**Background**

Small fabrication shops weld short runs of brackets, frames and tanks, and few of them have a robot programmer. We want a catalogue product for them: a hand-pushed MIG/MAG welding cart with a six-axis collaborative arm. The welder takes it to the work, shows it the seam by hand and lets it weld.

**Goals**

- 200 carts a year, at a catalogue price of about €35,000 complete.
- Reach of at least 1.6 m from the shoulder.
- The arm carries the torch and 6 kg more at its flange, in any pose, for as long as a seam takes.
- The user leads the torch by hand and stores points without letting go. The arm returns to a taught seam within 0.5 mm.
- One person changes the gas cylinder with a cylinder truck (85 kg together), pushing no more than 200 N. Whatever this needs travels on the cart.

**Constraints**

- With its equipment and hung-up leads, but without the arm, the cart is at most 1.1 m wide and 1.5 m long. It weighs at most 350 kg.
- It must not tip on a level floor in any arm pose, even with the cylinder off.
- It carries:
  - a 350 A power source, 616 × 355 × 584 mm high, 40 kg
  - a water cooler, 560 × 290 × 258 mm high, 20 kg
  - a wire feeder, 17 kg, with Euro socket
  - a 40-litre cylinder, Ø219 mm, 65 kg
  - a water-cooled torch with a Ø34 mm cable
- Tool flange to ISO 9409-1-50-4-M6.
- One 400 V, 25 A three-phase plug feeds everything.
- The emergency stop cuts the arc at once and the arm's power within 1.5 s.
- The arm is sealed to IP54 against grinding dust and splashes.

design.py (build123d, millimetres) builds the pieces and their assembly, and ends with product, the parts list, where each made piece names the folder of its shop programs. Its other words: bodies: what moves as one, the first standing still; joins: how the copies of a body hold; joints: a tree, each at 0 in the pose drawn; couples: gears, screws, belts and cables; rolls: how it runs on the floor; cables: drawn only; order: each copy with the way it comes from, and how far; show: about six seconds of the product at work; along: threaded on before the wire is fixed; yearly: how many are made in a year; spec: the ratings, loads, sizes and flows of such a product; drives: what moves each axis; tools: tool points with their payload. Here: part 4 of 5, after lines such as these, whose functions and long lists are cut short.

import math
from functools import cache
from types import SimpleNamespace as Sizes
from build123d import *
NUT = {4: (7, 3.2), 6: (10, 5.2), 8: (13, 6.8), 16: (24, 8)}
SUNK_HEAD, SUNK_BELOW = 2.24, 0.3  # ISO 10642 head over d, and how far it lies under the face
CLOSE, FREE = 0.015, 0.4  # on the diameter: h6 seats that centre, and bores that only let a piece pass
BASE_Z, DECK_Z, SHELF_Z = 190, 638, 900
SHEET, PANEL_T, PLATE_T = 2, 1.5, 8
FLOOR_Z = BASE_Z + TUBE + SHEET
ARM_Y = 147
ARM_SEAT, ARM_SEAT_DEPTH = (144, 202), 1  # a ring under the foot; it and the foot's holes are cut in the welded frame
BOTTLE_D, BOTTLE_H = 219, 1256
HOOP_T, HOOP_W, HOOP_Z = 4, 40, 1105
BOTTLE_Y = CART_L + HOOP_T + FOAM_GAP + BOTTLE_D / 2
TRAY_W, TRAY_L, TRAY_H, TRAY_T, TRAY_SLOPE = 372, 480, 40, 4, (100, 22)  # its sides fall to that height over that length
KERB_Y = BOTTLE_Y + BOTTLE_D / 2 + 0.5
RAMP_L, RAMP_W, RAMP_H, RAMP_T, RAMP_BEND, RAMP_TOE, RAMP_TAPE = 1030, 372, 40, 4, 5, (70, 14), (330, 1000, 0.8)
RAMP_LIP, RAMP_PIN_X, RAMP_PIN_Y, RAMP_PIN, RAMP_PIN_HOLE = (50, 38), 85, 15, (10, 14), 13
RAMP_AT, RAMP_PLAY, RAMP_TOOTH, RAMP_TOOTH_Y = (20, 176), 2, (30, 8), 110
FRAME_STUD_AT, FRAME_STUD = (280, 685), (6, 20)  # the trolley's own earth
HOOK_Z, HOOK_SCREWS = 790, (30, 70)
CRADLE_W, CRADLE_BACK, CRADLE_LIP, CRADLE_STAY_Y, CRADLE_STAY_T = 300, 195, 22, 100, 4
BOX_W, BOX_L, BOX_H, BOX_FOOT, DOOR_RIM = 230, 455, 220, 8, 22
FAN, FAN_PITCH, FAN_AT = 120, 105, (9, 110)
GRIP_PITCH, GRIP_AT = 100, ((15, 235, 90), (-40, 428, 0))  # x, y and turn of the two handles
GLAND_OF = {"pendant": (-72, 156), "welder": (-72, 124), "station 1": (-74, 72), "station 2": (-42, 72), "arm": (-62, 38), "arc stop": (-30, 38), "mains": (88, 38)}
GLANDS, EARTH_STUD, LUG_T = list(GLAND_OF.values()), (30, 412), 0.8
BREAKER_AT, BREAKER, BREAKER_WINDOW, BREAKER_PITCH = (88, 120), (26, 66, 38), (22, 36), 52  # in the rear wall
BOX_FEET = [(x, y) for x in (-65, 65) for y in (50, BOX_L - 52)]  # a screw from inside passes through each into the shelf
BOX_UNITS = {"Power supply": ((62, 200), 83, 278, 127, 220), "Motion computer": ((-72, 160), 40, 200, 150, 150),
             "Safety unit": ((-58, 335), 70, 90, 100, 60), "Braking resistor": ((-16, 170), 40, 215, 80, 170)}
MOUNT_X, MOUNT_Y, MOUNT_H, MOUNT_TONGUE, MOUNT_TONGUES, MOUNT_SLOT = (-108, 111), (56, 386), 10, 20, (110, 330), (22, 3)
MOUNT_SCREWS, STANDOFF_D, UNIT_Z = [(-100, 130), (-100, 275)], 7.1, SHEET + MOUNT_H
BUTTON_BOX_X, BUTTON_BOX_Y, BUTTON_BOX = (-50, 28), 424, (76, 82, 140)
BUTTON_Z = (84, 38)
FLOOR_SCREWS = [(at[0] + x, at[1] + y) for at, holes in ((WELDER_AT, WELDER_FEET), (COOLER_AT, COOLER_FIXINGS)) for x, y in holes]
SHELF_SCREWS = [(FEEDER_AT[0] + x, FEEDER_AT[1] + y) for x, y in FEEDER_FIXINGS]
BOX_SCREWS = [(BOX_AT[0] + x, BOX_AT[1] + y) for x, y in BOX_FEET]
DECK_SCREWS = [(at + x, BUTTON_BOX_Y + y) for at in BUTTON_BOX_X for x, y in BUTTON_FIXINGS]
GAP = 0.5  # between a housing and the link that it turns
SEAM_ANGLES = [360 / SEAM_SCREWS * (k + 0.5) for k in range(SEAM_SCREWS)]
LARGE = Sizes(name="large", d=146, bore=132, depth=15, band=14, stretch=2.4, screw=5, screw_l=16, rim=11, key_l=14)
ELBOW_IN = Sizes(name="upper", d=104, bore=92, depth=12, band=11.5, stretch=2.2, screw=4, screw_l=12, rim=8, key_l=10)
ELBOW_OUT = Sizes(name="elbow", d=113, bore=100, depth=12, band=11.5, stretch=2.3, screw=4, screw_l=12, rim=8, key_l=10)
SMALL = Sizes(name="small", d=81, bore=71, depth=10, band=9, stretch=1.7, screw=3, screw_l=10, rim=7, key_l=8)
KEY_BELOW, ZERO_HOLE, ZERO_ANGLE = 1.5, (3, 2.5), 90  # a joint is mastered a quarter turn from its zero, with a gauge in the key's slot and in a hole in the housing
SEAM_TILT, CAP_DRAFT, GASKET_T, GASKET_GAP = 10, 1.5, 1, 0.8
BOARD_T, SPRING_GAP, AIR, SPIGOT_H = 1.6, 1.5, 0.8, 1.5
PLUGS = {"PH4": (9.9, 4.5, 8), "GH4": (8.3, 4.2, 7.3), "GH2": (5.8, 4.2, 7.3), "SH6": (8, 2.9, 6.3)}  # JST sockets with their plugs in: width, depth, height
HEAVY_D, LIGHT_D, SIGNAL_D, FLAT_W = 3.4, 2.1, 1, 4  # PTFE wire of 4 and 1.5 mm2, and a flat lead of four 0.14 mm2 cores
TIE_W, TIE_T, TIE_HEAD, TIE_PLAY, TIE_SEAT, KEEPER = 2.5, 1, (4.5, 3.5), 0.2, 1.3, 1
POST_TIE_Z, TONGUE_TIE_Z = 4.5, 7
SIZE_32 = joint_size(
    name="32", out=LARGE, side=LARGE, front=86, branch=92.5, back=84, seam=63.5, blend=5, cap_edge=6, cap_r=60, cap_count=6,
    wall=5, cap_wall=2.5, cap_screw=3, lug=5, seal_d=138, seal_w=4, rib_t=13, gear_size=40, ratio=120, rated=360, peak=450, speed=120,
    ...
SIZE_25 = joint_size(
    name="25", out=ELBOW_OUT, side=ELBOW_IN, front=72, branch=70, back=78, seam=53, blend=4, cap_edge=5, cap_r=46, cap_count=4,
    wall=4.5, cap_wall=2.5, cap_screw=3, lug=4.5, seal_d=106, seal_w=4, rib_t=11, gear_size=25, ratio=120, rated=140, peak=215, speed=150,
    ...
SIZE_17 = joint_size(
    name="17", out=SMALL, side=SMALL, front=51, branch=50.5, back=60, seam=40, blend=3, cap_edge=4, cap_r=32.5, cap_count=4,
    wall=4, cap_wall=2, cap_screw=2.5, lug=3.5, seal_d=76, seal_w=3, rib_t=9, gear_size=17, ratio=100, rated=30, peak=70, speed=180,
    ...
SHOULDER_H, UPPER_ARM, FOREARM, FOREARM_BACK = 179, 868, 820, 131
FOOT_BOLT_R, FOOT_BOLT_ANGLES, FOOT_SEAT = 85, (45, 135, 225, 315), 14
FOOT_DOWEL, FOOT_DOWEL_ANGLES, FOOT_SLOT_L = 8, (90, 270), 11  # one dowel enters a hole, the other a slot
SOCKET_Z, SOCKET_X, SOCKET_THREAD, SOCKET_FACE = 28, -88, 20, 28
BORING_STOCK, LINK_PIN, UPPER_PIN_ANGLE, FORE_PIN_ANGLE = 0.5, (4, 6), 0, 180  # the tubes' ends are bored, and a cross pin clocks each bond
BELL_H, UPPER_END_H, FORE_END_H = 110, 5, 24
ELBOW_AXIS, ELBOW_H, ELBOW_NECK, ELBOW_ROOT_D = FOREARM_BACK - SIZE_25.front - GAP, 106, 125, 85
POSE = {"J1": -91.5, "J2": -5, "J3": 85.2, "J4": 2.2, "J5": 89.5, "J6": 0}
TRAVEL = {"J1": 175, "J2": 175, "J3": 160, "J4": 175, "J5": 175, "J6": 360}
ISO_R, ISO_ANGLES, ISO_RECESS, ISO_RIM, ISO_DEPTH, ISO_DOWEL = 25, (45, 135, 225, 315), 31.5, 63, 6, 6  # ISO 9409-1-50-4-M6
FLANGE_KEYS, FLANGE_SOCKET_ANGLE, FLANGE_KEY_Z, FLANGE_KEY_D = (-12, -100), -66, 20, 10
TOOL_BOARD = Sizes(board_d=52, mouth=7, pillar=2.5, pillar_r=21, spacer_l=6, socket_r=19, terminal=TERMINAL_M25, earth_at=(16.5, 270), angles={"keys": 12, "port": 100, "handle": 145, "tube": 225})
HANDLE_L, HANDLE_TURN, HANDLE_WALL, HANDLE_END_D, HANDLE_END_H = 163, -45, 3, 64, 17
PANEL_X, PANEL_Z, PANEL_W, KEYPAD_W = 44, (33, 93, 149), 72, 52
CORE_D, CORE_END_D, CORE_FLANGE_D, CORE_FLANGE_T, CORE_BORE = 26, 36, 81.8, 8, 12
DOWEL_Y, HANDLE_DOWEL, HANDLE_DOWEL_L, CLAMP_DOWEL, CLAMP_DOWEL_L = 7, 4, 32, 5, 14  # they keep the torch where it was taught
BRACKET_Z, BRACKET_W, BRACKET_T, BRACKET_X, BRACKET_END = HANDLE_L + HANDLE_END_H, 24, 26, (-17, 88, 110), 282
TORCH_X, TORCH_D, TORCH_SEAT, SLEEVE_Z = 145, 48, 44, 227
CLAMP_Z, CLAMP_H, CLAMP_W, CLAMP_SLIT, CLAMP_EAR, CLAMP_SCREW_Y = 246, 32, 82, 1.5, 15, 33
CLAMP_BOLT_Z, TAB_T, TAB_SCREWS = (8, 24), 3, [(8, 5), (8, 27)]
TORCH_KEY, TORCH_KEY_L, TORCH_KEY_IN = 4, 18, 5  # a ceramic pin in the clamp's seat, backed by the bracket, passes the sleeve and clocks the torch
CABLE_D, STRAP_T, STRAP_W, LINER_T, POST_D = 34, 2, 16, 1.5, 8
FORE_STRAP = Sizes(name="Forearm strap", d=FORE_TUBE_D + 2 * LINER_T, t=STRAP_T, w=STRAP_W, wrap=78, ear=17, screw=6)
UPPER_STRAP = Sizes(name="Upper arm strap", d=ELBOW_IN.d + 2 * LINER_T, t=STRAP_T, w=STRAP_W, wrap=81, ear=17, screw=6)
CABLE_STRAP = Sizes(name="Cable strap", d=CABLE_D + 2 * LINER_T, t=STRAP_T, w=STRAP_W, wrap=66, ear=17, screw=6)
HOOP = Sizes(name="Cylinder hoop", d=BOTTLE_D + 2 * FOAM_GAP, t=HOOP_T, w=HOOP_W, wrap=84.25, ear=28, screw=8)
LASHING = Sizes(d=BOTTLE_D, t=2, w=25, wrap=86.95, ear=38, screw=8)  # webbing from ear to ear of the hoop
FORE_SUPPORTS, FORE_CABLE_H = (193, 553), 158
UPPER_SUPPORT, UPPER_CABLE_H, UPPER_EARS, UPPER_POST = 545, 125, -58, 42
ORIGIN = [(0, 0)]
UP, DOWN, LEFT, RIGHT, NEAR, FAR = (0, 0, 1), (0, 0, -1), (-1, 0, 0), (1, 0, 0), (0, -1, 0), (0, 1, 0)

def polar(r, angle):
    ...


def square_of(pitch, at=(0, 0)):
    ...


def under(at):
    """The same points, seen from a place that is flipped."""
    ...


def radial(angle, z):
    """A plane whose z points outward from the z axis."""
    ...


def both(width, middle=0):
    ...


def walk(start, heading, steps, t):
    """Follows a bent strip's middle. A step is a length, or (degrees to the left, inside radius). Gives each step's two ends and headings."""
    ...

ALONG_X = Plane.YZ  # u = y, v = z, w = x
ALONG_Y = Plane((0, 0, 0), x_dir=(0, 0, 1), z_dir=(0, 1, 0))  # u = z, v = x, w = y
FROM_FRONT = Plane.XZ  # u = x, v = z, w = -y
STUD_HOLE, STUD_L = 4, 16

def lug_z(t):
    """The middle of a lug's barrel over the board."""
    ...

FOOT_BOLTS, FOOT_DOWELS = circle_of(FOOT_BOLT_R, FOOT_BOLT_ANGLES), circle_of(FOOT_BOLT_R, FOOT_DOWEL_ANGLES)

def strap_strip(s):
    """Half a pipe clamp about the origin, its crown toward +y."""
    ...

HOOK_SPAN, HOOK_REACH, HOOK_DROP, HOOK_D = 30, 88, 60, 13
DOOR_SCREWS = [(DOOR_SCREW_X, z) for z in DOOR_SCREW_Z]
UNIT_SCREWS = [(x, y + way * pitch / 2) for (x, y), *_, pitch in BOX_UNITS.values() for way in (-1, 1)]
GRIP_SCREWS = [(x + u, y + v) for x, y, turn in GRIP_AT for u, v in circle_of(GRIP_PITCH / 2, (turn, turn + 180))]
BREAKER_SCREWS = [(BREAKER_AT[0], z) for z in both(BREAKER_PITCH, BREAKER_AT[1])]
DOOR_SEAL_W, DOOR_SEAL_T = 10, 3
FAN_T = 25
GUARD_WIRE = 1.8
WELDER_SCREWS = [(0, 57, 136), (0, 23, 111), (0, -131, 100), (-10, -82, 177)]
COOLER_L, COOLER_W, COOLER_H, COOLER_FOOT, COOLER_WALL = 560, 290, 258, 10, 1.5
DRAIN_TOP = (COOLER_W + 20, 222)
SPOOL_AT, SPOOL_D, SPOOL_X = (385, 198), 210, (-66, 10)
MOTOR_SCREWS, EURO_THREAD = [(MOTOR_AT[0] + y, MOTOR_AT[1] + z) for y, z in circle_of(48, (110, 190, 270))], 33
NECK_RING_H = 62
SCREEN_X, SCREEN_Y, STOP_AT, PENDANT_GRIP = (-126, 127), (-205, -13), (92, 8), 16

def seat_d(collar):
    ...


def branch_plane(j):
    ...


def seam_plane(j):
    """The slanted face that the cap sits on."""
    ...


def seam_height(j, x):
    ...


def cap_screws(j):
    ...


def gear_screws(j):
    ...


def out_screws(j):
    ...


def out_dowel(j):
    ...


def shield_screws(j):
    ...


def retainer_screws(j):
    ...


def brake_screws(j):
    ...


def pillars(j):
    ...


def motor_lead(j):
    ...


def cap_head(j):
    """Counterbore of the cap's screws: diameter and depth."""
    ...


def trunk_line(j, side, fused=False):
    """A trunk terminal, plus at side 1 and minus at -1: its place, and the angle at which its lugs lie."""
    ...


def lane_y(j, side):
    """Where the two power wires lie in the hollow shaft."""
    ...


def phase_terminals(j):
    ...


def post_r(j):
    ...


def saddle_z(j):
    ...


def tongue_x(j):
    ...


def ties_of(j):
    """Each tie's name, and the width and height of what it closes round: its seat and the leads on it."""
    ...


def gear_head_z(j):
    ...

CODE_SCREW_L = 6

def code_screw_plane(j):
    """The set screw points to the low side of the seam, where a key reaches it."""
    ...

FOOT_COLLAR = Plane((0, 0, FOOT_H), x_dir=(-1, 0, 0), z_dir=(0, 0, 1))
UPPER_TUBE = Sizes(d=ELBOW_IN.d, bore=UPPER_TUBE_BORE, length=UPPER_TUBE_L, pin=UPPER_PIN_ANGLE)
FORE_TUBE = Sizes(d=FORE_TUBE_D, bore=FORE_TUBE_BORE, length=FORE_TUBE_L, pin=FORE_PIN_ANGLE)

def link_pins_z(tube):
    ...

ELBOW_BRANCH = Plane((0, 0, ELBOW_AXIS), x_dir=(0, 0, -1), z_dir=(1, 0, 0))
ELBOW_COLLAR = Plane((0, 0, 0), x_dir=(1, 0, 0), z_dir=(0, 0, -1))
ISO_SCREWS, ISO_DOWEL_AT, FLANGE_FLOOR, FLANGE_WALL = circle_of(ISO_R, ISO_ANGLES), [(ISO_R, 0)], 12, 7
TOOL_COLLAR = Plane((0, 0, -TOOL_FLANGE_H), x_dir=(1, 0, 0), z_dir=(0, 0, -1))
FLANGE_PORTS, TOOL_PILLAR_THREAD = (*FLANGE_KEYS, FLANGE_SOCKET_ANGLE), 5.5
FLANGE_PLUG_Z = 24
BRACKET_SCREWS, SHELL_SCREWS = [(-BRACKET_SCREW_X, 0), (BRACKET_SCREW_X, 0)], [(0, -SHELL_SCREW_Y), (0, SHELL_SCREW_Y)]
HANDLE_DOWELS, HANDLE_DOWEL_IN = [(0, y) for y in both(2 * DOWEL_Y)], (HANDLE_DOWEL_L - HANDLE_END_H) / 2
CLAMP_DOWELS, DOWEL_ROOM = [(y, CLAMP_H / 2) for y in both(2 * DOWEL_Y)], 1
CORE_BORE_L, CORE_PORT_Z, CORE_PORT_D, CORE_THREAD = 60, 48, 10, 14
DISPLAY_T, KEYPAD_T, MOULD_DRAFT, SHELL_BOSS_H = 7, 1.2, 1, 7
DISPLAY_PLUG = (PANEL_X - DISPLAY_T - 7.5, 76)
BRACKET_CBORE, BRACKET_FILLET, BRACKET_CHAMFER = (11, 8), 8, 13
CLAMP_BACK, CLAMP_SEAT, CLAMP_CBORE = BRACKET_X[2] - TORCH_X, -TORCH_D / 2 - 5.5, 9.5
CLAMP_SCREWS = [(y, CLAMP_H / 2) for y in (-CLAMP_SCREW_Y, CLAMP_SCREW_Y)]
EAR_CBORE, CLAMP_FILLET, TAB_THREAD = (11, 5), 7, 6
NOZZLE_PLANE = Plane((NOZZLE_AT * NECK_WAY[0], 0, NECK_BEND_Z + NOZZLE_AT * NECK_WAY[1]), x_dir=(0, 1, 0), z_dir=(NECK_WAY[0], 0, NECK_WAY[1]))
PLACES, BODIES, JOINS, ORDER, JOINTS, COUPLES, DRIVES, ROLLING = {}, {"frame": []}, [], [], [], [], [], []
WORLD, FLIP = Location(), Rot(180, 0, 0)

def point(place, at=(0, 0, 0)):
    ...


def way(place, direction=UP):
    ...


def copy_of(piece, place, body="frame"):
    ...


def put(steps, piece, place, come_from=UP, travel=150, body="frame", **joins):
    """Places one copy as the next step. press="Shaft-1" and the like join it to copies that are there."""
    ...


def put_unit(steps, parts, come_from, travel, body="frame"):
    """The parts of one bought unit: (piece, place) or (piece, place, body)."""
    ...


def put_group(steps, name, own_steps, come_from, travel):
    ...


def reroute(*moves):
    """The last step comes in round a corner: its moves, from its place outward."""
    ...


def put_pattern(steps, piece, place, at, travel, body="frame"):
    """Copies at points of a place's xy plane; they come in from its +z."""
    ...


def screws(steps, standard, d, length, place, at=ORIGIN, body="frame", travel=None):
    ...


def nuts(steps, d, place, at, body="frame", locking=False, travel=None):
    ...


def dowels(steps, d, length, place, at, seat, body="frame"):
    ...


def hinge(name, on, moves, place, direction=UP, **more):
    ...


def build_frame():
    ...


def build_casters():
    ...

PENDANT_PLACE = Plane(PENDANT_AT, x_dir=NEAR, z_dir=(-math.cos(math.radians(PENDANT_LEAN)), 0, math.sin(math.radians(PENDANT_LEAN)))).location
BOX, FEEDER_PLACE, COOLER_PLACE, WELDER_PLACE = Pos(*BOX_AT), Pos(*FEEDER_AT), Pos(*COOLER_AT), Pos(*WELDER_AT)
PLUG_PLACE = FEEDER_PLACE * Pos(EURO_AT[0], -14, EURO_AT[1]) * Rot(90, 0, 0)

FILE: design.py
WORK_CLAMP_PLACE = Pos(230, 445, FLOOR_Z) * Rot(0, 0, 180)
VALVE_PLACE = Pos(0, BOTTLE_Y, BASE_Z + TRAY_T + BOTTLE_H + NECK_RING_H) * Rot(0, 0, 52)


EARTH_LUGS = {"mains": (SHEET + LUG_T, 90), "supply": (SHEET + 2 * LUG_T + NUT[4][1], 0), "arm": (SHEET + 3 * LUG_T + NUT[4][1], -90)}  # height and turn
DOOR_WASHER_T = 0.4


def build_controller():
    steps, front, back = [], BOX * FROM_FRONT.location, BOX * Pos(0, BOX_L, 0) * ALONG_Y.location
    chassis = put(steps, "Controller chassis", BOX)
    for wall, at in ((front, under(DOOR_SCREWS)), (back, [(z, -x) for x, z in DOOR_SCREWS])):
        JOINS.extend([name, chassis, "press"] for name in put_pattern(steps, "Clinch nut M3", wall * Pos(0, 0, -SHEET) * FLIP, at, 10))
    JOINS.extend([name, chassis, "press"] for name in put_unit(steps, [("Standoff", BOX * Pos(*at)) for at in MOUNT_SCREWS], DOWN, 20))
    put(steps, "Earth stud", BOX * Pos(*EARTH_STUD), DOWN, 20, press=chassis)
    hood = put(steps, "Controller hood", BOX, UP, 250, weld=chassis)
    JOINS.extend([name, hood, "press"] for name in put_pattern(steps, "Clinch nut M5", BOX * Pos(0, 0, BOX_H - SHEET) * FLIP, under(GRIP_SCREWS), 10))
    put(steps, "Fan", front * Pos(*FAN_AT, -SHEET), LEFT, 220)
    put(steps, "Fan guard", front * Pos(*FAN_AT), NEAR, 30)
    screws(steps, "ISO7380", 4, 12, front * Pos(0, 0, GUARD_WIRE), square_of(FAN_PITCH, FAN_AT))
    put(steps, "Mains breaker", back * Pos(*reversed(BREAKER_AT), -SHEET), NEAR, 20)
    screws(steps, "ISO7380", 3, 6, back, [(z, x) for x, z in BREAKER_SCREWS])
    put_pattern(steps, "Gland", back, [(z, x) for x, z in GLANDS], 30)
    put_pattern(steps, "Gland nut", back * Pos(0, 0, -SHEET) * FLIP, under([(z, x) for x, z in GLANDS]), 15)
    put(steps, "Earth lock washer", BOX * Pos(*EARTH_STUD, SHEET), UP, 20)
    for z, turn in EARTH_LUGS.values():
        put(steps, "Earth lug", BOX * Pos(*EARTH_STUD, z) * Rot(0, 0, turn), UP, 20)
        if turn:  # the mains' core has a nut of its own
            nuts(steps, 4, BOX * Pos(0, 0, z + LUG_T), [EARTH_STUD], travel=STUD_L + 4)
    for x, y, turn in GRIP_AT:
        put(steps, "Carry handle", BOX * Pos(x, y, BOX_H) * Rot(0, 0, turn), UP, 30)
    screws(steps, "ISO4762", 5, 12, BOX * Pos(0, 0, BOX_H + 6), GRIP_SCREWS)
    JOINS.extend([name, chassis, "glue"] for name in put_unit(steps, [("Rubber foot", BOX * Pos(x, y)) for x, y in BOX_FEET], DOWN, 20))
    JOINS.extend([name, "Shelf-1", "stake"] for name in put_pattern(ORDER, "Rivet nut M5", Pos(0, 0, SHELF_Z), BOX_SCREWS, 20))
    put_group(ORDER, "controller", steps, UP, 100)
    screws(ORDER, "ISO7380", 5, 20, BOX * Pos(0, 0, SHEET), BOX_FEET)
    reroute((0, 0, 60), (-BOX_W, 0, 0))  # through the door's opening
    units, face = [], BOX * Pos(0, 0, UNIT_Z)
    put(units, "Mounting plate", face * FLIP)
    for name, (at, *_) in BOX_UNITS.items():
        put(units, name, face * Pos(*at), UP, 30)
    screws(units, "ISO7380", 4, 8, face * Pos(0, 0, -SHEET) * FLIP, under(UNIT_SCREWS))
    put_group(ORDER, "units", units, LEFT, BOX_W + 20)
    screws(ORDER, "ISO7380", 4, 8, face, MOUNT_SCREWS)
    lined = []
    door = put(lined, "Controller door", BOX * Pos(-BOX_W / 2, BOX_L / 2, BOX_H / 2) * Rot(0, 0, -90))
    for z in both(BOX_H - DOOR_SEAL_W, BOX_H / 2):
        put(lined, "Door seal", BOX * Pos(SHEET - BOX_W / 2, BOX_L / 2, z), RIGHT, 40, glue=door)
    put_group(ORDER, "door", lined, LEFT, 60)
    for wall, at in ((front, DOOR_SCREWS), (back, [(z, x) for x, z in DOOR_SCREWS])):  # the washers cut the coat, and earth the door
        put_pattern(ORDER, "Door lock washer", wall * Pos(0, 0, SHEET), at, 10)
        screws(ORDER, "ISO7380", 3, 8, wall * Pos(0, 0, SHEET + DOOR_WASHER_T), at)


FRAME_LUG = Pos(*FRAME_STUD_AT, FLOOR_Z + LUG_T) * Rot(0, 0, 90)


def earth_the_frame():
    put(ORDER, "Frame lock washer", Pos(*FRAME_STUD_AT, FLOOR_Z), UP, 30)
    put(ORDER, "Frame lug", FRAME_LUG, UP, 30)
    nuts(ORDER, FRAME_STUD[0], FRAME_LUG * Pos(0, 0, LUG_T), ORIGIN, travel=FRAME_STUD[1] + 4)


def load_equipment():
    def stand(parts, come_from, travel, on):
        JOINS.append([put_unit(ORDER, parts, come_from, travel)[0], on, "rests"])

    earth_the_frame()
    at = COOLER_PLACE
    heads = [at * Pos(0, y, z) * Rot(0, -90, 0) for y in (58, 266) for z in (42, 236)] + [at * Pos(14, y, COOLER_H) for y in (95, 230)] + [at * Pos(14, 0, 125) * Rot(90, 0, 0)]
    put_unit(ORDER, [*((name, at) for name in ("Cooler case", "Cooler radiator", "Cooler pump", "Drain hose")), ("Drain cap", at * Pos(14, *DRAIN_TOP)), *(("Cooler screw", head) for head in heads)], LEFT, 700)
    build_controller()
    parts = [(name, FEEDER_PLACE) for name in ("Feeder frame", "Feeder drive", "Feeder panel", "Euro socket")]
    frame, _, panel, socket, _ = put_unit(ORDER, [*parts, ("Wire spool", FEEDER_PLACE * Pos(0, *SPOOL_AT))], UP, 100)
    JOINS.extend([[socket, frame, "press"], [panel, frame, "glue"]])
    screws(ORDER, "ISO7380", 5, 35, FEEDER_PLACE * ALONG_X.offset(-64).location * FLIP, under(MOTOR_SCREWS), travel=80)
    screws(ORDER, "ISO7380", 6, 10, Pos(0, 0, SHELF_Z - SHEET) * FLIP, under(SHELF_SCREWS))
    reroute((0, 0, -80), (200, 0, 0))
    put_unit(ORDER, [("Welder case", WELDER_PLACE), ("Welder top", WELDER_PLACE), *(("Welder screw", WELDER_PLACE * Pos(*at) * Rot(0, -90, 0)) for at in WELDER_SCREWS)], RIGHT, 750)
    screws(ORDER, "ISO7380", 6, 10, Pos(0, 0, FLOOR_Z - SHEET) * FLIP, under(FLOOR_SCREWS))
    put(ORDER, "Torch plug", PLUG_PLACE, NEAR, 40)
    put(ORDER, "Work clamp", WORK_CLAMP_PLACE, RIGHT, 300, rests="Floor-1")
    for x in BUTTON_BOX_X:
        at = Pos(x, BUTTON_BOX_Y, DECK_Z)
        keys = [(name, at * Pos(0, -8, z) * Rot(90, 0, 0)) for name, z in zip(("Start button", "Halt button"), BUTTON_Z)]
        put_unit(ORDER, [("Button box base", at), ("Button box lid", at), *keys], NEAR, 100)
    screws(ORDER, "ISO7380", 4, 16, Pos(0, 0, DECK_Z - PLATE_T) * FLIP, under(DECK_SCREWS))
    reroute((0, 0, -70), (-450, 0, 0))
    at = PENDANT_PLACE
    stand([*((name, at) for name in ("Pendant case", "Pendant grip", "Pendant seal", "Pendant screen")), ("Stop collar", at * Pos(*STOP_AT)), ("Stop button", at * Pos(*STOP_AT, 2))], UP, 0, "Pendant cradle-1")
    reroute(way(at, (0, CRADLE_LIP - 1, 0)), way(at, (0, 0, 100)))  # over the lip, then down into the cradle
    at, hoop = Pos(0, BOTTLE_Y, BASE_Z + TRAY_T), Pos(0, BOTTLE_Y, HOOP_Z)
    put(ORDER, "Hoop lining", hoop * Rot(0, 0, 180), FAR, 200, glue="Cylinder hoop-1")
    parts = [("Gas cylinder", at), ("Neck ring", at * Pos(0, 0, BOTTLE_H)), ("Bump ring", at * Pos(0, 0, BOTTLE_H - 120)), ("Cylinder valve", VALVE_PLACE), ("Regulator", VALVE_PLACE * Pos(40, 0, 24))]
    stand(parts, FAR, 300, "Cylinder tray-1")
    reroute((0, 0, RAMP_PIN[1] - TRAY_T + 2), (0, 400, 0))  # over the ramp's pins
    put(ORDER, "Tray kerb", Pos(0, KERB_Y, BASE_Z + TRAY_T), UP, 60, rests="Cylinder tray-1")
    put_unit(ORDER, [("Lashing", hoop), ("Lashing buckle", hoop)], FAR, HOOP.d)
    screw_strap(HOOP, hoop, "frame", LASHING.t)  # once and for all: a cylinder is changed at the buckle
    stow_ramp()


def stow_ramp():
    """It is pushed in from the front, head first, until its teeth drop."""
    place, taped = Pos(0, RAMP_AT[0] + RAMP_L, RAMP_AT[1]) * Rot(90, 0, 0) * Rot(0, 0, 180), []
    ramp = put(taped, "Ramp", place, rests=["Ramp guide-1", "Ramp guide-2"])
    put(taped, "Ramp tape", place, DOWN, 60, glue=ramp)
    put_group(ORDER, "ramp", taped, NEAR, RAMP_L)
    reroute((0, 0, RAMP_TOOTH[1] + 1), (0, -RAMP_L - 100, 0))


def close_strap(s, place, body, liner):
    """The free half of a pipe clamp."""
    put(ORDER, s.name, place, way(place, FAR), s.d, body, clamp=liner)
    screw_strap(s, place, body)


def screw_strap(s, place, body, webbing=None):
    strip, ears = strap_strip(s), place * ALONG_Y.location
    for side in (-1, 1):
        ear = ears * Pos(0, side * strip.screw_x)
        screws(ORDER, *(("ISO7380", 6, 20) if s.screw == 6 else ("ISO4762", 8, 20)), ear * Pos(0, 0, webbing or strip.ear_y), body=body)
        reroute(way(place, (0, 30, 0)), way(place, (side * 80, 0, 0)))
        nuts(ORDER, s.screw, ear * Pos(0, 0, -strip.ear_y) * FLIP, ORIGIN, body, locking=True)
        reroute(way(place, (0, -16, 0)), way(place, (side * 80, 0, 0)))


# ---------------------------------------------------------------- the arm's chain; a socket's z points out of its collar
# Screws of arm and tool that join metal to metal go in with medium threadlocker; the others go in dry.
def socket_of(j, place):
    return place * branch_plane(j).location


def by_socket(j, socket):
    return socket * branch_plane(j).location.inverse()


def output_socket(place, axis):
    return place * Pos(0, 0, -GAP) * Rot(0, 0, 180 + POSE[axis])


FOOT = Pos(0, ARM_Y, DECK_Z - ARM_SEAT_DEPTH)
FOOT_SOCKET = FOOT * FOOT_COLLAR.location
J1 = FOOT_SOCKET * Pos(0, 0, GAP) * Rot(0, 0, 180 + POSE["J1"])
J2 = socket_of(SIZE_32, J1) * Pos(0, 0, GAP) * Rot(0, 0, 180 + POSE["J2"])
BELL = socket_of(SIZE_32, J2)
UPPER = BELL * Pos(0, 0, -SIZE_32.branch)  # z along the upper arm, from J2's axis
J3 = by_socket(SIZE_25, UPPER * Pos(0, 0, UPPER_ARM - SIZE_25.branch) * FLIP)
ELBOW = output_socket(J3, "J3") * ELBOW_COLLAR.location.inverse()
FORE = ELBOW * ELBOW_BRANCH.location  # z along the forearm, from J3's axis
J4 = by_socket(SIZE_17, FORE * Pos(0, 0, FOREARM - SIZE_17.branch) * FLIP)
J5 = by_socket(SIZE_17, output_socket(J4, "J4"))
J6 = by_socket(SIZE_17, output_socket(J5, "J5"))
TOOL = output_socket(J6, "J6") * TOOL_COLLAR.location.inverse()
TORCH_PLACE = TOOL * Pos(TORCH_X, 0, 0)
# size, place, the output's socket, the housing's body, the output's body
AXES = {"J1": (SIZE_32, J1, FOOT_SOCKET, "shoulder", "frame"),
        "J2": (SIZE_32, J2, socket_of(SIZE_32, J1), "upper arm", "shoulder"),
        "J3": (SIZE_25, J3, output_socket(J3, "J3"), "upper arm", "forearm"),
        "J4": (SIZE_17, J4, output_socket(J4, "J4"), "forearm", "wrist 1"),
        "J5": (SIZE_17, J5, output_socket(J5, "J5"), "wrist 1", "wrist 2"),
        "J6": (SIZE_17, J6, output_socket(J6, "J6"), "wrist 2", "tool")}
HOUSINGS, GUARDS, HUB_OF = {}, {}, {"6805": SIZE_32, "6803": SIZE_17}  # sizes 32 and 25 share their brake hub


def build_motor(axis):
    """Motor, brake, encoder and wave generator: the cartridge that slides into a housing."""
    j, at, _, fixed, output = AXES[axis]
    n, b, rotor, back, front = j.name, j.bearing.name, f"{axis} rotor", way(at), way(at, DOWN)
    level = lambda z: at * Pos(0, 0, z)
    bearing = lambda z: [(f"Inner ring {b}", level(z), rotor), (f"Outer ring {b}", level(z), fixed)]
    steps, spindle = [], []
    case = put(steps, f"Motor housing {n}", at, body=fixed)
    inner, outer = put_unit(steps, bearing(j.gear_end + j.lip), back, 70)
    put(steps, f"Retainer {b}", level(j.wall_end), back, 60, fixed)
    screws(steps, "ISO10642", j.small_screw, j.retainer_screw_l, level(j.wall_end + j.retainer_t - SUNK_BELOW), retainer_screws(j), fixed)
    stator = put(steps, f"Stator {n}", at, back, 60, fixed, glue=case)
    shaft = put(spindle, f"Rotor shaft {n}", at, body=rotor, press=inner)
    magnets = put(spindle, f"Rotor magnets {n}", level(j.stack), back, 90, rotor, press=shaft)
    JOINS.append([put_unit(spindle, bearing(j.rear), back, 60)[0], shaft, "press"])
    put_group(steps, f"{axis} spindle", spindle, back, 120)  # the front bearing's inner ring stands on a sleeve
    wave = put(steps, f"Wave generator {n}", at, front, 40, rotor, press=shaft)  # the shaft's bare rear end stands on the anvil, so that no ball bears the press
    put(steps, f"Wave spring {b}", level(j.hub), back, 60, fixed)
    shield = put(steps, f"End shield {n}", at, back, 60, fixed)
    put(steps, f"Lead sleeve {n}", at * Pos(*motor_lead(j), j.rear), back, 20, fixed, glue=shield)
    screws(steps, "ISO4762", j.small_screw, j.shield_screw_l, level(j.shield_end), shield_screws(j), fixed)
    hub = put(steps, f"Brake hub {b}", level(j.hub - HUB_OF[b].hub), back, 40, rotor, press=shaft)  # and here its front end
    put_unit(steps, [(f"Brake disc {n}", at, rotor), (f"Brake {n}", at, fixed)], back, 50)
    screws(steps, "ISO4762", j.small_screw, j.brake_screw_l, level(j.brake_end), brake_screws(j), fixed)
    put(steps, f"Motor encoder ring {n}", level(j.hub_end - j.ring_t), back, 20, rotor, glue=hub)
    put_unit(steps, [(f"Inner ring {j.steady.name}", level(j.steady_z), output), (f"Outer ring {j.steady.name}", level(j.steady_z), rotor)], back, 20)
    put_pattern(steps, f"Pillar M{j.pillar}x{j.pillar_l}", level(j.shield_end), pillars(j), 40, fixed)
    put(steps, f"Encoder reader {n}", level(j.reader), back, 20, fixed)
    hinge(rotor, fixed, rotor, at)
    DRIVES.append({"joint": axis, "by": [stator, magnets], "rated": j.rated, "peak": j.peak, "speed": j.speed, "brake": True})
    return steps, wave


def board_top(axis):
    j, at, *_ = AXES[axis]
    return at * Pos(0, 0, j.board + BOARD_T)


def socket_plugs(j):
    return {"branch": j.bus_plug, "tube": j.bus_plug, "encoder": "SH6", "brake": "GH2"}


def fit_board(piece, top, parts, body):
    """A board with its terminals and sockets. parts: piece, point, angle."""
    steps = []
    board = put(steps, piece, top * Pos(0, 0, -BOARD_T), body=body)
    JOINS.extend([name, board, "solder"] for name in put_unit(steps, [(part, top * Pos(*at) * Rot(0, 0, angle)) for part, at, angle in parts], way(top), 15, body))
    return steps


def build_drive_board(axis):
    j, _, _, fixed, _ = AXES[axis]
    single, through = f"Terminal {j.terminal.name}", f"Through terminal {j.terminal.name}"
    parts = [(single if j.fused_at or axis == "J6" else through, *trunk_line(j, 1)), (through, *trunk_line(j, -1)), *((single, at, j.angles["motor"]) for at in phase_terminals(j))]
    if j.fused_at:
        at, angle = trunk_line(j, 1, True)
        parts.append((single, at, angle + 180))
    parts += [(f"Plug {plug}", polar(j.socket_r, j.angles[name]), j.angles[name]) for name, plug in socket_plugs(j).items()]
    steps = fit_board(f"Drive board {j.name}", board_top(axis), parts, fixed)
    GUARDS[axis] = put(steps, f"Lead guard {j.name}", board_top(axis), way(board_top(axis)), 20, fixed, glue=steps[0]["put"])
    return steps


def bush_place(axis):
    """The tongue lies on the side away from the next joint's cap; in the tool flange, toward the board's terminal."""
    j, _, socket, *_ = AXES[axis]
    return socket * Pos(0, 0, GAP + j.web_z) * Rot(0, 0, TOOL_BOARD.earth_at[1] if axis == "J6" else 0)


def tie_on(steps, loop, place, seat, body):
    tie = copy_of(loop[0], place, body)
    steps.append({"put": [tie], "in_place": "tied"})
    JOINS.append([tie, seat, "tie"])


def tie_on_the_board(axis):
    """With the joint in the middle of its range, and 3 mm of slack pushed back into the hollow shaft for the twist."""
    j, _, _, fixed, _ = AXES[axis]
    top, ties = board_top(axis), ties_of(j)
    tie_on(ORDER, ties.pair, top * Pos(j.saddle[0], 0, saddle_z(j) + j.pair_d) * ALONG_X.location, GUARDS[axis], fixed)
    tie_on(ORDER, ties.flat, top * Rot(0, 0, j.angles["tube"]) * Pos(post_r(j) + TIE_SEAT, 0, POST_TIE_Z) * Rot(0, 0, -90), GUARDS[axis], fixed)


def key_pin(steps, collar, socket, seat, body):
    """Pressed into a spigot before it enters its collar."""
    dowels(steps, collar.screw, collar.key_l, socket * radial(0, -collar.band / 2).location * Pos(0, 0, seat_d(collar) / 2 - KEY_BELOW - collar.key_l), ORIGIN, seat, body)


def pin_link(steps, tube, place, ends, body):
    """While the epoxy is wet; the pins lie just under the tube's face, and are filled over."""
    for z, end in zip(link_pins_z(tube), ends):
        dowels(steps, *LINK_PIN, place * radial(tube.pin, z).location * Pos(0, 0, tube.d / 2 - 0.2 - LINK_PIN[1]), ORIGIN, end, body)


def build_joint(axis):
    j, at, socket, fixed, output = AXES[axis]
    n, back, front, out = j.name, way(at), way(at, DOWN), socket * Pos(0, 0, GAP)
    carried = axis in ("J1", "J2")  # here the output stands and the housing turns
    hinge(axis, *((output, fixed) if carried else (fixed, output)), at, range=[-TRAVEL[axis] - POSE[axis], TRAVEL[axis] - POSE[axis]])
    steps, gear_steps, flange_steps = [], [], []
    HOUSINGS[axis] = put(steps, f"Housing {n}", at, body=fixed)
    motor, wave = build_motor(axis)
    put_group(steps, f"{axis} motor", motor, front, j.top + 20)
    put(steps, f"Gear O-ring {n}", at * Pos(0, 0, j.gear_end - 1.15 / 2), front, 80, fixed)
    cup = put_unit(gear_steps, [(f"Flexspline {n}", out, output), (f"Gear ring {n}", at, fixed)], front, 80)[0]
    dowels(gear_steps, j.dowel, {6: 16, 5: 14, 3: 8}[j.dowel], out * Pos(0, 0, j.z_out + 2 * j.dowel - 1) * FLIP, out_dowel(j), cup, output)  # the anvil stands in the open cup
    put_group(steps, f"{axis} gear", gear_steps, front, 80)
    screws(steps, "ISO4762", j.gear_screw, j.gear_screw_l, at * Pos(0, 0, gear_head_z(j)) * FLIP, gear_screws(j), fixed)
    put(steps, f"Lip seal {n}", at, front, 30, fixed, press=HOUSINGS[axis])
    flange = put(flange_steps, f"Output flange {n}", out, body=output)
    tube = put(flange_steps, f"Output tube {n}", out, back, 30, output, glue=flange)
    bush = put(flange_steps, f"Mouth bush {n}", bush_place(axis), front, 30, output, glue=tube)
    key_pin(flange_steps, j.out, socket, flange, output)
    put_group(steps, f"{axis} output", flange_steps, front, j.top + 20)
    screws(steps, "ISO4762", j.out_screw, j.out_screw_l, out * Pos(0, 0, j.web_z) * FLIP, out_screws(j), output)
    put(steps, f"Output encoder ring {n}", at, back, 50, output)
    grub = at * code_screw_plane(j).location * Pos(0, 0, (j.steady.bore - CLOSE) / 2 + CODE_SCREW_L)
    put(steps, f"Set screw M{j.pillar}x{CODE_SCREW_L}", grub, way(grub), 14, output)
    if j.pad:
        spreader = put(steps, f"Heat spreader {n}", at * Pos(0, 0, j.reader + BOARD_T), back, 50, fixed)
        put(steps, f"Gap pad {n}", at * Rot(0, 0, j.angles["motor"]) * Pos(0, 0, j.spacer + j.spacer_l / 2), back, 50, fixed, glue=spreader)
    put_pattern(steps, f"Pillar M{j.pillar}x{j.spacer_l}", at * Pos(0, 0, j.spacer), pillars(j), 40, fixed)
    put_group(steps, f"{axis} board", build_drive_board(axis), back, 50)
    screws(steps, "ISO7045", j.pillar, min(j.spacer_l, 6), board_top(axis), pillars(j), fixed)
    tie_on(steps, ties_of(j).bundle, bush_place(axis) * Pos(tongue_x(j) + TIE_SEAT, 0, -TONGUE_TIE_Z) * Rot(0, 0, -90), bush, output)  # the leads are threaded before the joint goes on
    COUPLES.append({"follows": f"{axis} rotor", "drive": axis, "ratio": j.ratio if carried else -j.ratio, "between": [wave, cup], "unit": True})
    return steps


def close_seam(collar, socket, holder, body):
    """Ten countersunk screws, and the band that is stretched over them."""
    for angle in SEAM_ANGLES:
        screws(ORDER, "ISO10642", collar.screw, collar.screw_l, socket * radial(angle, -collar.band / 2).location * Pos(0, 0, seat_d(collar) / 2 - SUNK_BELOW), body=body)
    band = copy_of(f"Band {collar.name}", socket * Pos(0, 0, -collar.band), body)
    ORDER.append({"put": [band], "in_place": "opened"})  # a closed ring: it waits on the housing, and is rolled over the screws
    JOINS.append([band, holder, "press"])


def close_cap(axis):
    j, at, _, fixed, _ = AXES[axis]
    seat = j.top - cap_head(j)[1]
    put(ORDER, f"Cap gasket {j.name}", at * seam_plane(j).location * Pos(0, 0, (GASKET_GAP - GASKET_T) / 2), way(at), 40, fixed)
    put(ORDER, f"Cap {j.name}", at, way(at), 50, fixed)
    for x, y in cap_screws(j):
        length = min(n for n in (10, 12, 16, 20, 25, 30, 35, 40) if n >= seat - seam_height(j, x) + 1.8 * j.cap_screw)
        screws(ORDER, "ISO7380", j.cap_screw, length, at * Pos(0, 0, seat), [(x, y)], fixed)  # dry: the cap is ABS


def build_arm():
    dowels(ORDER, FOOT_DOWEL, 24, FOOT * Pos(0, 0, -16), FOOT_DOWELS, "Deck-1")
    foot = put(ORDER, "Foot", FOOT, UP, 60)
    screws(ORDER, "ISO4762", 10, 35, FOOT * Pos(0, 0, FOOT_SEAT), FOOT_BOLTS)
    put(ORDER, "Arm socket", ARM_SOCKET, LEFT, 30)
    put_group(ORDER, "J1", build_joint("J1"), UP, 60)
    close_seam(LARGE, FOOT_SOCKET, foot, "frame")
    put_group(ORDER, "J2", build_joint("J2"), way(J2), 60)
    close_seam(LARGE, socket_of(SIZE_32, J1), HOUSINGS["J1"], "shoulder")
    # The links are bonded with structural epoxy, on bare metal.
    link, top = [], socket_of(SIZE_25, J3)
    bell = put(link, "Bell", BELL, body="upper arm")
    tube = put(link, "Upper arm tube", BELL * Pos(0, 0, BELL_H), way(UPPER), 60, "upper arm", glue=bell)
    end = put(link, "Upper arm end", top, way(UPPER), 60, "upper arm", glue=tube)
    pin_link(link, UPPER_TUBE, BELL * Pos(0, 0, BELL_H), (bell, end), "upper arm")
    key_pin(link, LARGE, BELL, bell, "upper arm")
    key_pin(link, ELBOW_IN, top, end, "upper arm")
    put_group(ORDER, "upper link", link, way(UPPER), 60)
    close_seam(LARGE, BELL, HOUSINGS["J2"], "upper arm")
    put_group(ORDER, "J3", build_joint("J3"), way(UPPER), 60)
    close_seam(ELBOW_IN, top, HOUSINGS["J3"], "upper arm")
    link, top = [], socket_of(SIZE_17, J4)
    elbow = put(link, "Elbow", ELBOW, body="forearm")
    tube = put(link, "Forearm tube", FORE * Pos(0, 0, ELBOW_NECK), way(FORE), 60, "forearm", glue=elbow)
    end = put(link, "Forearm end", top, way(FORE), 60, "forearm", glue=tube)
    pin_link(link, FORE_TUBE, FORE * Pos(0, 0, ELBOW_NECK), (elbow, end), "forearm")
    key_pin(link, SMALL, top, end, "forearm")
    put_group(ORDER, "fore link", link, way(ELBOW), 60)
    close_seam(ELBOW_OUT, AXES["J3"][2], elbow, "forearm")
    for axis in ("J4", "J5", "J6"):
        j, at, _, fixed, _ = AXES[axis]
        put_group(ORDER, axis, build_joint(axis), way(socket_of(j, at), DOWN), 60)
        close_seam(SMALL, socket_of(j, at), HOUSINGS[axis], fixed)
    for axis in AXES:
        tie_on_the_board(axis)
        close_cap(axis)


ARM_SOCKET = FOOT * Pos(SOCKET_X, 0, SOCKET_Z) * Rot(0, -90, 0)
TOOL_BOARD_TOP = TOOL * Pos(0, 0, -FLANGE_FLOOR - TOOL_BOARD.spacer_l - BOARD_T) * FLIP

def build_tool():
    down, level = way(TOOL), lambda z: TOOL * Pos(0, 0, z)
    t, steps, up = TOOL_BOARD, [], way(TOOL, DOWN)
    flange = put(steps, "Tool flange", TOOL, body="tool")
    for angle in FLANGE_PORTS:
        at = TOOL * radial(angle, -FLANGE_KEY_Z).location * Pos(0, 0, SMALL.d / 2)
        put(steps, "Flange button" if angle in FLANGE_KEYS else "Tool socket", at, way(at), 20, "tool", glue=flange)
    put(steps, "Flange socket", TOOL, up, 70, "tool", glue=flange)
    put_pattern(steps, f"Pillar M{t.pillar}x{t.spacer_l}", level(-FLANGE_FLOOR) * FLIP, pillars(t), 40, "tool")
    parts = [(f"Terminal {t.terminal.name}", polar(*t.earth_at), t.earth_at[1] + 180), *(("Plug GH4", polar(t.socket_r, angle), angle) for angle in t.angles.values())]
    put_group(steps, "tool board", fit_board("Tool board", TOOL_BOARD_TOP, parts, "tool"), up, 40)
    screws(steps, "ISO7045", t.pillar, 6, TOOL_BOARD_TOP, pillars(t), "tool")
    put_group(ORDER, "flange", steps, down, 40)
    close_seam(SMALL, AXES["J6"][2], flange, "tool")
    dowels(ORDER, ISO_DOWEL, 16, level(-10), ISO_DOWEL_AT, flange, "tool")
    core = put(ORDER, "Handle core", TOOL, down, 40, "tool")
    screws(ORDER, "ISO4762", 6, 18, level(CORE_FLANGE_T), ISO_SCREWS, "tool")
    dowels(ORDER, HANDLE_DOWEL, HANDLE_DOWEL_L, level(HANDLE_L - HANDLE_DOWEL_IN), HANDLE_DOWELS, core, "tool")
    handle, turned = [], TOOL * Rot(0, 0, HANDLE_TURN)
    shell, face = put(handle, "Handle shell", turned, body="tool"), way(turned, RIGHT)
    JOINS.append([put_unit(handle, [("Handle display", turned), ("Handle screen", turned)], face, 30, "tool")[0], shell, "glue"])
    put(handle, "Keypad", turned, face, 20, "tool", glue=shell)
    put(handle, "Handle end", TOOL, down, 20, "tool")
    put_pattern(handle, "Shell screw", level(BRACKET_Z), SHELL_SCREWS, 40, "tool")  # dry: the shell is PC-ABS
    put_group(ORDER, "handle", handle, down, 200)
    bracket = put(ORDER, "Torch bracket", TOOL, down, 40, "tool")
    screws(ORDER, "ISO4762", 6, 45, level(BRACKET_Z + BRACKET_T - BRACKET_CBORE[1]), BRACKET_SCREWS, "tool")
    clamp, outward = TORCH_PLACE * Pos(0, 0, CLAMP_Z), way(TOOL, RIGHT)
    dowels(ORDER, CLAMP_DOWEL, CLAMP_DOWEL_L, clamp * ALONG_X.offset(CLAMP_BACK - CLAMP_DOWEL_L / 2).location, CLAMP_DOWELS, bracket, "tool")
    base = put(ORDER, "Clamp base", clamp, outward, 40, "tool")
    screws(ORDER, "ISO4762", 5, 16, clamp * ALONG_X.offset(CLAMP_SEAT).location, [(0, z) for z in CLAMP_BOLT_Z], "tool")
    put(ORDER, "Torch key", clamp * Pos(TORCH_KEY_IN - TORCH_SEAT / 2 - TORCH_KEY_L, 0, CLAMP_H / 2) * Rot(0, 90, 0), outward, 40, "tool", press=base)
    parts = [(name, TORCH_PLACE) for name in ("Torch body", "Strain relief", "Neck seat", "Neck nut", "Torch neck")]
    parts += [(name, TORCH_PLACE * NOZZLE_PLANE.location) for name in ("Gas nozzle", "Gas diffuser", "Tip holder", "Contact tip")]
    torch = []
    body = put_unit(torch, parts[:2], UP, 0, "tool")[0]
    sleeve = put(torch, "Insulating sleeve", TORCH_PLACE, down, 70, "tool", clamp=[body, base])
    put_unit(torch, parts[2:], down, 40, "tool")
    put_group(ORDER, "torch", torch, outward, 80)
    put(ORDER, "Clamp cap", clamp, outward, 50, "tool", clamp=sleeve)
    tab = clamp * FROM_FRONT.offset(-CLAMP_W / 2 - TAB_T).location
    put(ORDER, "Clamp tab", tab, way(TOOL, FAR), 20, "tool")
    screws(ORDER, "ISO7380", 3, 8, tab * FLIP, under(TAB_SCREWS), "tool")
    screws(ORDER, "ISO4762", 6, 20, clamp * ALONG_X.offset(CLAMP_EAR - EAR_CBORE[1]).location, CLAMP_SCREWS, "tool")


def build_support(s, link, place, lean, post, height, body):
    """A pipe clamp on the link, a TIG-welded post, and a pipe clamp for the cable. Adds the cable's place to EYES."""
    liner = copy_of(f"{link} liner", place * Pos(0, 0, -LINER_W / 2), body)
    ORDER.append({"put": [liner], "in_place": "wound"})
    JOINS.append([liner, f"{link} tube-1", "glue"])
    along = place * Rot(0, 0, lean)
    eye, weldment = along * Pos(0, height, 0), []
    strap = put(weldment, s.name, place, body=body, clamp=liner)
    stem = put(weldment, post, along * Pos(0, s.d / 2 + s.t, 0) * Rot(-90, 0, 0), way(along, FAR), 20, body, weld=strap)
    saddle = put(weldment, CABLE_STRAP.name, eye * Rot(0, 0, 180), way(along, FAR), 20, body, weld=stem)
    put_group(ORDER, f"support {len(EYES) + 1}", weldment, way(place, FAR), s.d)
    close_strap(s, place * Rot(0, 0, 180), body, liner)
    liner = copy_of("Cable liner", eye * Pos(0, 0, -LINER_W / 2), body)
    ORDER.append({"put": [liner], "in_place": "wound"})
    JOINS.append([saddle, liner, "clamp"])
    close_strap(CABLE_STRAP, eye, body, liner)
    EYES.append(eye)


EYES, LINER_W = [], STRAP_W + 4
build_frame()
build_casters()
load_equipment()
build_arm()
build_tool()
build_support(UPPER_STRAP, "Upper arm", UPPER * Pos(0, 0, UPPER_SUPPORT) * Rot(0, 0, UPPER_EARS - 90), UPPER_POST - 90, "Short post", UPPER_CABLE_H, "upper arm")
for distance in FORE_SUPPORTS:
    build_support(FORE_STRAP, "Forearm", FORE * Pos(0, 0, distance), 0, "Long post", FORE_CABLE_H, "forearm")


# ================================================================ cables
CABLES = []
RUBBER, BEND = "black rubber", 3.1  # leads bend at so many diameters


def cable(d, finish, *runs):
    """runs: lists of (body, point, heading). Where the heading is None, the neighbours give it."""
    stations = [station for run in runs for station in run]
    points, through = [Vector(at) for _, at, _ in stations], []
    for k, (body, at, heading) in enumerate(stations):
        if heading is None:
            before, after = points[k] - points[max(k - 1, 0)], points[min(k + 1, len(points) - 1)] - points[k]
            heading = before * after.length**2 + after * before.length**2 if before.length and after.length else before + after
        through.append([body, [round(v, 2) for v in at], [round(v, 4) for v in Vector(heading).normalized()]])
    CABLES.append({"d": d, "finish": finish, "through": through})


def via(*points, body="frame"):
    return [(body, at, None) for at in points]


def port(place, at, heading, body="frame"):
    return [(body, point(place, at), way(place, heading))]


def backward(run):
    return [(body, at, heading and [-v for v in heading]) for body, at, heading in reversed(run)]


def dressed(place, angle, start, heading, steps, body):
    """A lead in a plane through a place's z: it starts at (r, z), and takes lengths and (degrees, radius) as a strip does."""
    thirds = lambda step: [(step[0] / 3, step[1])] * 3 if isinstance(step, tuple) else [step]
    legs = walk(start, heading, [part for step in steps for part in thirds(step)], 0)
    ends = [(start, heading), *((end, after) for _, end, _, after in legs)]
    return [port(place, (*polar(r, angle), z), (*polar(polar(1, turn)[0], angle), polar(1, turn)[1]), body)[0] for (r, z), turn in ends]


def beside(place, angle, offset):
    return place * Pos(*polar(offset, angle + 90))


PLUS, MINUS, BUS = 1, -1, 0
LEAD_FINISH = {PLUS: "#b3261e rubber", MINUS: RUBBER, BUS: "#7a4fa0 rubber"}


def bend_r(d):
    return BEND * d


def over_the_top(top, angle, socket_r, plug, r, body):
    """A flat lead out of an upright plug, over, and down again at the radius r."""
    bend, turn = bend_r(SIGNAL_D), 90 if r < socket_r else -90
    return dressed(top, angle, (socket_r, PLUGS[plug][2]), 90, [(turn, bend), abs(r - socket_r) - 2 * bend, (turn, bend)], body)


def lug_run(top, t, lane, at, angle, d, r, body):
    """A wire out of a terminal's lug, and down again r from its lane: outward, or with r = 0 into the lane."""
    middle, side = math.dist(lane, at), 1 if r else -1
    start = middle + side * t.tail
    return dressed(top * Pos(*lane), angle, (start, lug_z(t)), 90 - 90 * side, [abs(r - start) - bend_r(d), (-90 * side, bend_r(d))], body)


def lane_of(j, lead):
    return (0, lane_y(j, lead)) if lead else polar(j.mouth / 2 - SIGNAL_D, j.angles["tube"])


def tongue_lane(j, lead, d):
    """Where a lead lies on the bush's tongue: the pair side by side, and the flat lead on top."""
    return (tongue_x(j) - j.pair_d / 2, lead * d / 2) if lead else (tongue_x(j) - j.pair_d - SIGNAL_D / 2, 0)


def down_the_tube(axis, lead, d):
    """From the board's tie through the hollow shaft, where it twists, to the tie on the output's bush."""
    j, at, _, fixed, output = AXES[axis]
    top, bush, lane, front = board_top(axis), bush_place(axis), lane_of(j, lead), tongue_lane(j, lead, 0 if axis == "J6" else d)
    if lead:
        run = lug_run(top, j.terminal, lane, *trunk_line(j, lead, j.fused_at and lead == PLUS), d, 0, fixed)
    else:
        run = over_the_top(top, j.angles["tube"], j.socket_r, j.bus_plug, post_r(j) - d / 2, fixed)
    middle, twist = [(a + b) / 2 for a, b in zip(lane, front)], (at.inverse() * bush).orientation.Z
    run += port(at, (*lane, j.reader), DOWN, fixed) + port(at * Rot(0, 0, twist / 2), (*middle, j.reader / 2), DOWN, fixed)
    return run + port(bush, (*front, 0), DOWN, output) + port(bush, (*front, -TONGUE_TIE_Z), DOWN, output)


def out_the_branch(axis, lead, d):
    """From the board down beside the motor, and round into the branch, in line with the next joint's tongue."""
    j, at, _, fixed, _ = AXES[axis]
    top, r, (below, y) = board_top(axis), bend_r(d), tongue_lane(j, lead, d)
    if lead:
        x, run = j.run_r, lug_run(top, j.terminal, lane_of(j, lead), *trunk_line(j, lead), d, j.run_r, fixed)
    else:
        x, run = j.run_r + j.pair_d / 2 + SIGNAL_D, over_the_top(top, j.angles["branch"], j.socket_r, j.bus_plug, j.run_r, fixed)
        run += port(at, (*polar(j.run_r, j.angles["branch"]), j.reader), DOWN, fixed) + via(point(at, (*polar(x, j.angles["branch"] / 2), (j.reader + j.front) / 2)), body=fixed)
    return run + dressed(at * Pos(x, y), 0, (0, j.front - below + r), -90, [(90, r)], fixed)


def wire_joint(axis):
    j, at, _, fixed, _ = AXES[axis]
    top, angle, r = board_top(axis), j.angles["motor"], bend_r(j.lead_d)
    for k, finish, terminal in zip((1, 0, -1), ("#d2691e rubber", "yellow rubber", "white rubber"), phase_terminals(j)):
        start = Vector(motor_lead(j)) + Vector(polar(k * (j.lead_d + 0.2), angle + 90))
        lane = polar(k * j.phases_at[1], angle + 90)
        swing = Vector(lane) + Vector(polar(j.run_r, angle)) - start
        rise = j.shield_end + 0.5 - j.stack_end - j.turns
        out = dressed(at * Pos(start), math.degrees(math.atan2(swing.Y, swing.X)), (0, j.stack_end + j.turns), 90, [rise, (-90, swing.length / 2), (90, swing.length / 2)], fixed)
        cable(j.lead_d, finish, out, backward(lug_run(top, j.terminal, lane, terminal, angle, j.lead_d, j.run_r, fixed)))
    r, rim = bend_r(SIGNAL_D), max(j.board_d / 2 + 2.5, j.socket_r + 2 * bend_r(SIGNAL_D) + 0.5)
    for name, finish, (start, z) in (("brake", "blue rubber", (j.brake_d / 2, j.shield_end + 4)), ("encoder", "grey rubber", (j.ring_d / 2 + 4, j.reader + BOARD_T / 2))):
        out = dressed(at, j.angles[name], (start, z), 0, [rim - r - start, (90, r)], fixed)
        cable(SIGNAL_D, finish, out, backward(over_the_top(top, j.angles[name], j.socket_r, socket_plugs(j)[name], rim, fixed)))


def wire_arm():
    """From board to board run a 48 V pair, 4 mm2 as far as J3 and 1.5 mm2 behind its fuse, and a flat lead with logic supply, enable and CAN. They are tied at both ends of each hollow shaft, and twist between."""
    t = TOOL_BOARD
    for lead, finish in LEAD_FINISH.items():
        heavy, light = (HEAVY_D, LIGHT_D) if lead else (SIGNAL_D, SIGNAL_D)
        x, y = tongue_lane(SIZE_32, lead, heavy)
        cable(heavy, finish, dressed(FOOT * Pos(0, -y, 0 if lead else -2.2), 0, (SOCKET_X + 10, SOCKET_Z), 0, [-SOCKET_X - 50 - x, (90, 40)], "frame"), backward(down_the_tube("J1", lead, heavy)))
        cable(heavy, finish, out_the_branch("J1", lead, heavy), backward(down_the_tube("J2", lead, heavy)))
        cable(heavy, finish, out_the_branch("J2", lead, heavy), port(UPPER, (0, 5 * lead, UPPER_ARM / 2), UP, "upper arm"), backward(out_the_branch("J3", lead, heavy)))
        elbow = dressed(ELBOW * Pos(tongue_lane(SIZE_25, lead, light)[0], -3 * lead), 0, (0, ELBOW_AXIS - 30), 90, [(-90, 30)], "forearm")
        cable(light, finish, down_the_tube("J3", lead, light), elbow, port(FORE, (0, -3 * lead, FOREARM - 100), UP, "forearm"), backward(out_the_branch("J4", lead, light)))
        for near, far in (("J4", "J5"), ("J5", "J6")):
            cable(light, finish, down_the_tube(near, lead, light), backward(out_the_branch(far, lead, light)))
    r = bend_r(SIGNAL_D)
    from_plug = dressed(TOOL_BOARD_TOP, t.angles["tube"], (t.socket_r, PLUGS["GH4"][2]), 90, [(100, r), 11.3, (-100, r)], "tool")
    cable(SIGNAL_D, LEAD_FINISH[BUS], down_the_tube("J6", BUS, SIGNAL_D), backward(from_plug[:-1]))
    r, angle = t.earth_at
    cable(LIGHT_D, RUBBER, down_the_tube("J6", MINUS, LIGHT_D), backward(dressed(TOOL_BOARD_TOP, angle, (r - t.terminal.tail, lug_z(t.terminal)), 180, [(-90, bend_r(LIGHT_D))], "tool")))
    wire_tool()
    for axis in AXES:
        wire_joint(axis)


HANDLE_LEAD_D, HANDLE_LOOP_R = 3, 25


def wire_tool():
    t, top, r = TOOL_BOARD, TOOL_BOARD_TOP, bend_r(SIGNAL_D)
    cable(SIGNAL_D, "grey rubber", over_the_top(top, t.angles["handle"], t.socket_r, "GH4", 2, "tool"), port(TOOL, (*polar(2, -t.angles["handle"]), -FLANGE_FLOOR - 2), UP, "tool"))
    for angle in FLANGE_PORTS:
        socket = t.angles["keys" if angle in FLANGE_KEYS else "port"]
        for finish, aside in (("white rubber", 0.7), (RUBBER, -0.7)):  # the signal and its return
            inward = dressed(TOOL * Pos(*polar(aside, angle + 90)), angle, (SMALL.d / 2 - 9, -FLANGE_KEY_Z), 180, [(90, r), 4, (-90, r)], "tool")
            over = dressed(top * Pos(*polar(aside, socket + 90)), socket, (t.socket_r, PLUGS["GH4"][2]), 90, [(-90 if socket == -angle else 90, r)], "tool")
            cable(SIGNAL_D, finish, inward, backward(over))
    # The handle's lead has two spare turns round the core: both its plugs are pushed home before core and shell go on.
    r, handle = bend_r(HANDLE_LEAD_D), TOOL * Rot(0, 0, HANDLE_TURN)
    out = dressed(handle, 0, (0, FLANGE_PLUG_Z), 90, [CORE_PORT_Z - FLANGE_PLUG_Z - r, (-90, r), 4], "tool")
    turns = [port(handle, (*polar(HANDLE_LOOP_R, angle), CORE_PORT_Z + (DISPLAY_PLUG[1] - CORE_PORT_Z) * (angle - 45) / 630), (*polar(1, angle + 90), 0.1), "tool") for angle in range(45, 676, 45)]
    cable(HANDLE_LEAD_D, RUBBER, out, *turns, port(handle, (DISPLAY_PLUG[0], 2, DISPLAY_PLUG[1]), FAR, "tool"))
    tail, board = PANEL_X - 0.8, PANEL_X - DISPLAY_T - 5
    cable(0.6, "grey rubber", dressed(beside(TOOL, HANDLE_TURN, 15), HANDLE_TURN, (tail, PANEL_Z[1] + 9), 180, [tail - board + 2, (90, 3), 18, (90, 3), 2], "tool"))  # the keypad's flat tail


def from_controller(name, unit):
    """From a unit's rear face out through a gland."""
    (_, y), _, length, *_ = BOX_UNITS[unit]
    x, z = GLAND_OF[name]
    return port(BOX, (x, y + length / 2 - (14 if name == "pendant" else 0), z), FAR) + port(BOX, (x, BOX_L + 25, z), FAR)


def wire_controller():
    supply, computer, safety, resistor = (y + length / 2 for (_, y), _, length, *_ in BOX_UNITS.values())
    plate = BOX * Pos(0, 0, MOUNT_H)
    inside = lambda *points: [("frame", point(BOX, at), None) for at in points]
    for z, finish in ((84, "red rubber"), (92, RUBBER)):
        cable(5, finish, port(plate, (34, supply, z), FAR), port(plate, (2, safety + 42, z), LEFT), port(plate, (-30, safety, z), NEAR))
        cable(5, finish, port(plate, (-5, resistor, z - 50), FAR), port(plate, (-23, resistor + 18, z - 50), LEFT))  # to the arm's side of the contactors
    cable(4, "red rubber", port(plate, (50, supply - 8, 119), UP), inside((0, 310, 182)), port(plate, (-62, computer - 8, 142), DOWN))
    cable(4, "grey rubber", port(plate, (-72, computer, 60), FAR), port(plate, (-72, safety - 90, 60), FAR))
    cable(3, "yellow rubber", port(plate, (-74, BOX_L - 12, 143), NEAR), inside((-80, 395, 142)), port(plate, (-84, safety - 7, 92), DOWN))  # the pendant's two stop channels
    for x, finish in ((60, "red rubber"), (57, RUBBER)):
        cable(2, finish, port(BOX, (x, SHEET + FAN_T, 162), FAR), port(plate, (x, supply - 278, 112), FAR))
    for x, finish in zip(both(12, BREAKER_AT[0]), ("#6b4226 rubber", "blue rubber")):
        cable(3, finish, port(BOX, (x, BOX_L - SHEET - BREAKER[2], BREAKER_AT[1] + 20), NEAR), port(plate, (x, supply, 100), NEAR))
    lugs = {name: port(BOX * Pos(*EARTH_STUD, z) * Rot(0, 0, turn), (0, -16, 2.3), FAR) for name, (z, turn) in EARTH_LUGS.items()}
    cable(3, "green rubber", port(plate, (40, supply, 22), FAR), inside((33, 378, 22)), lugs["supply"])
    cable(3, "green rubber", port(BOX, (BREAKER_AT[0] - 6, BOX_L - 36, BREAKER_AT[1] - BREAKER[1] / 2), DOWN), inside((78, 414, 22)), lugs["mains"])
    cable(3, "green rubber", port(BOX, (GLAND_OF["arm"][0] + 3, BOX_L - 12, GLAND_OF["arm"][1] - 3), NEAR), inside((-40, 416, 20)), lugs["arm"])


def hank(hook_y, loops, r=32, over=21):
    """Turns of cable, their tops so far over a hook's prongs. loops: x, degrees that it leans toward +y, length of its straight sides."""
    z, run = HOOK_Z - HOOK_DROP + over - r, []
    for x, lean, side in loops:
        run += dressed(Pos(x, hook_y, z), 90, polar(r, 180 + lean), 90 + lean, [(-180, r), side, (-180, r)], "frame")
    return run
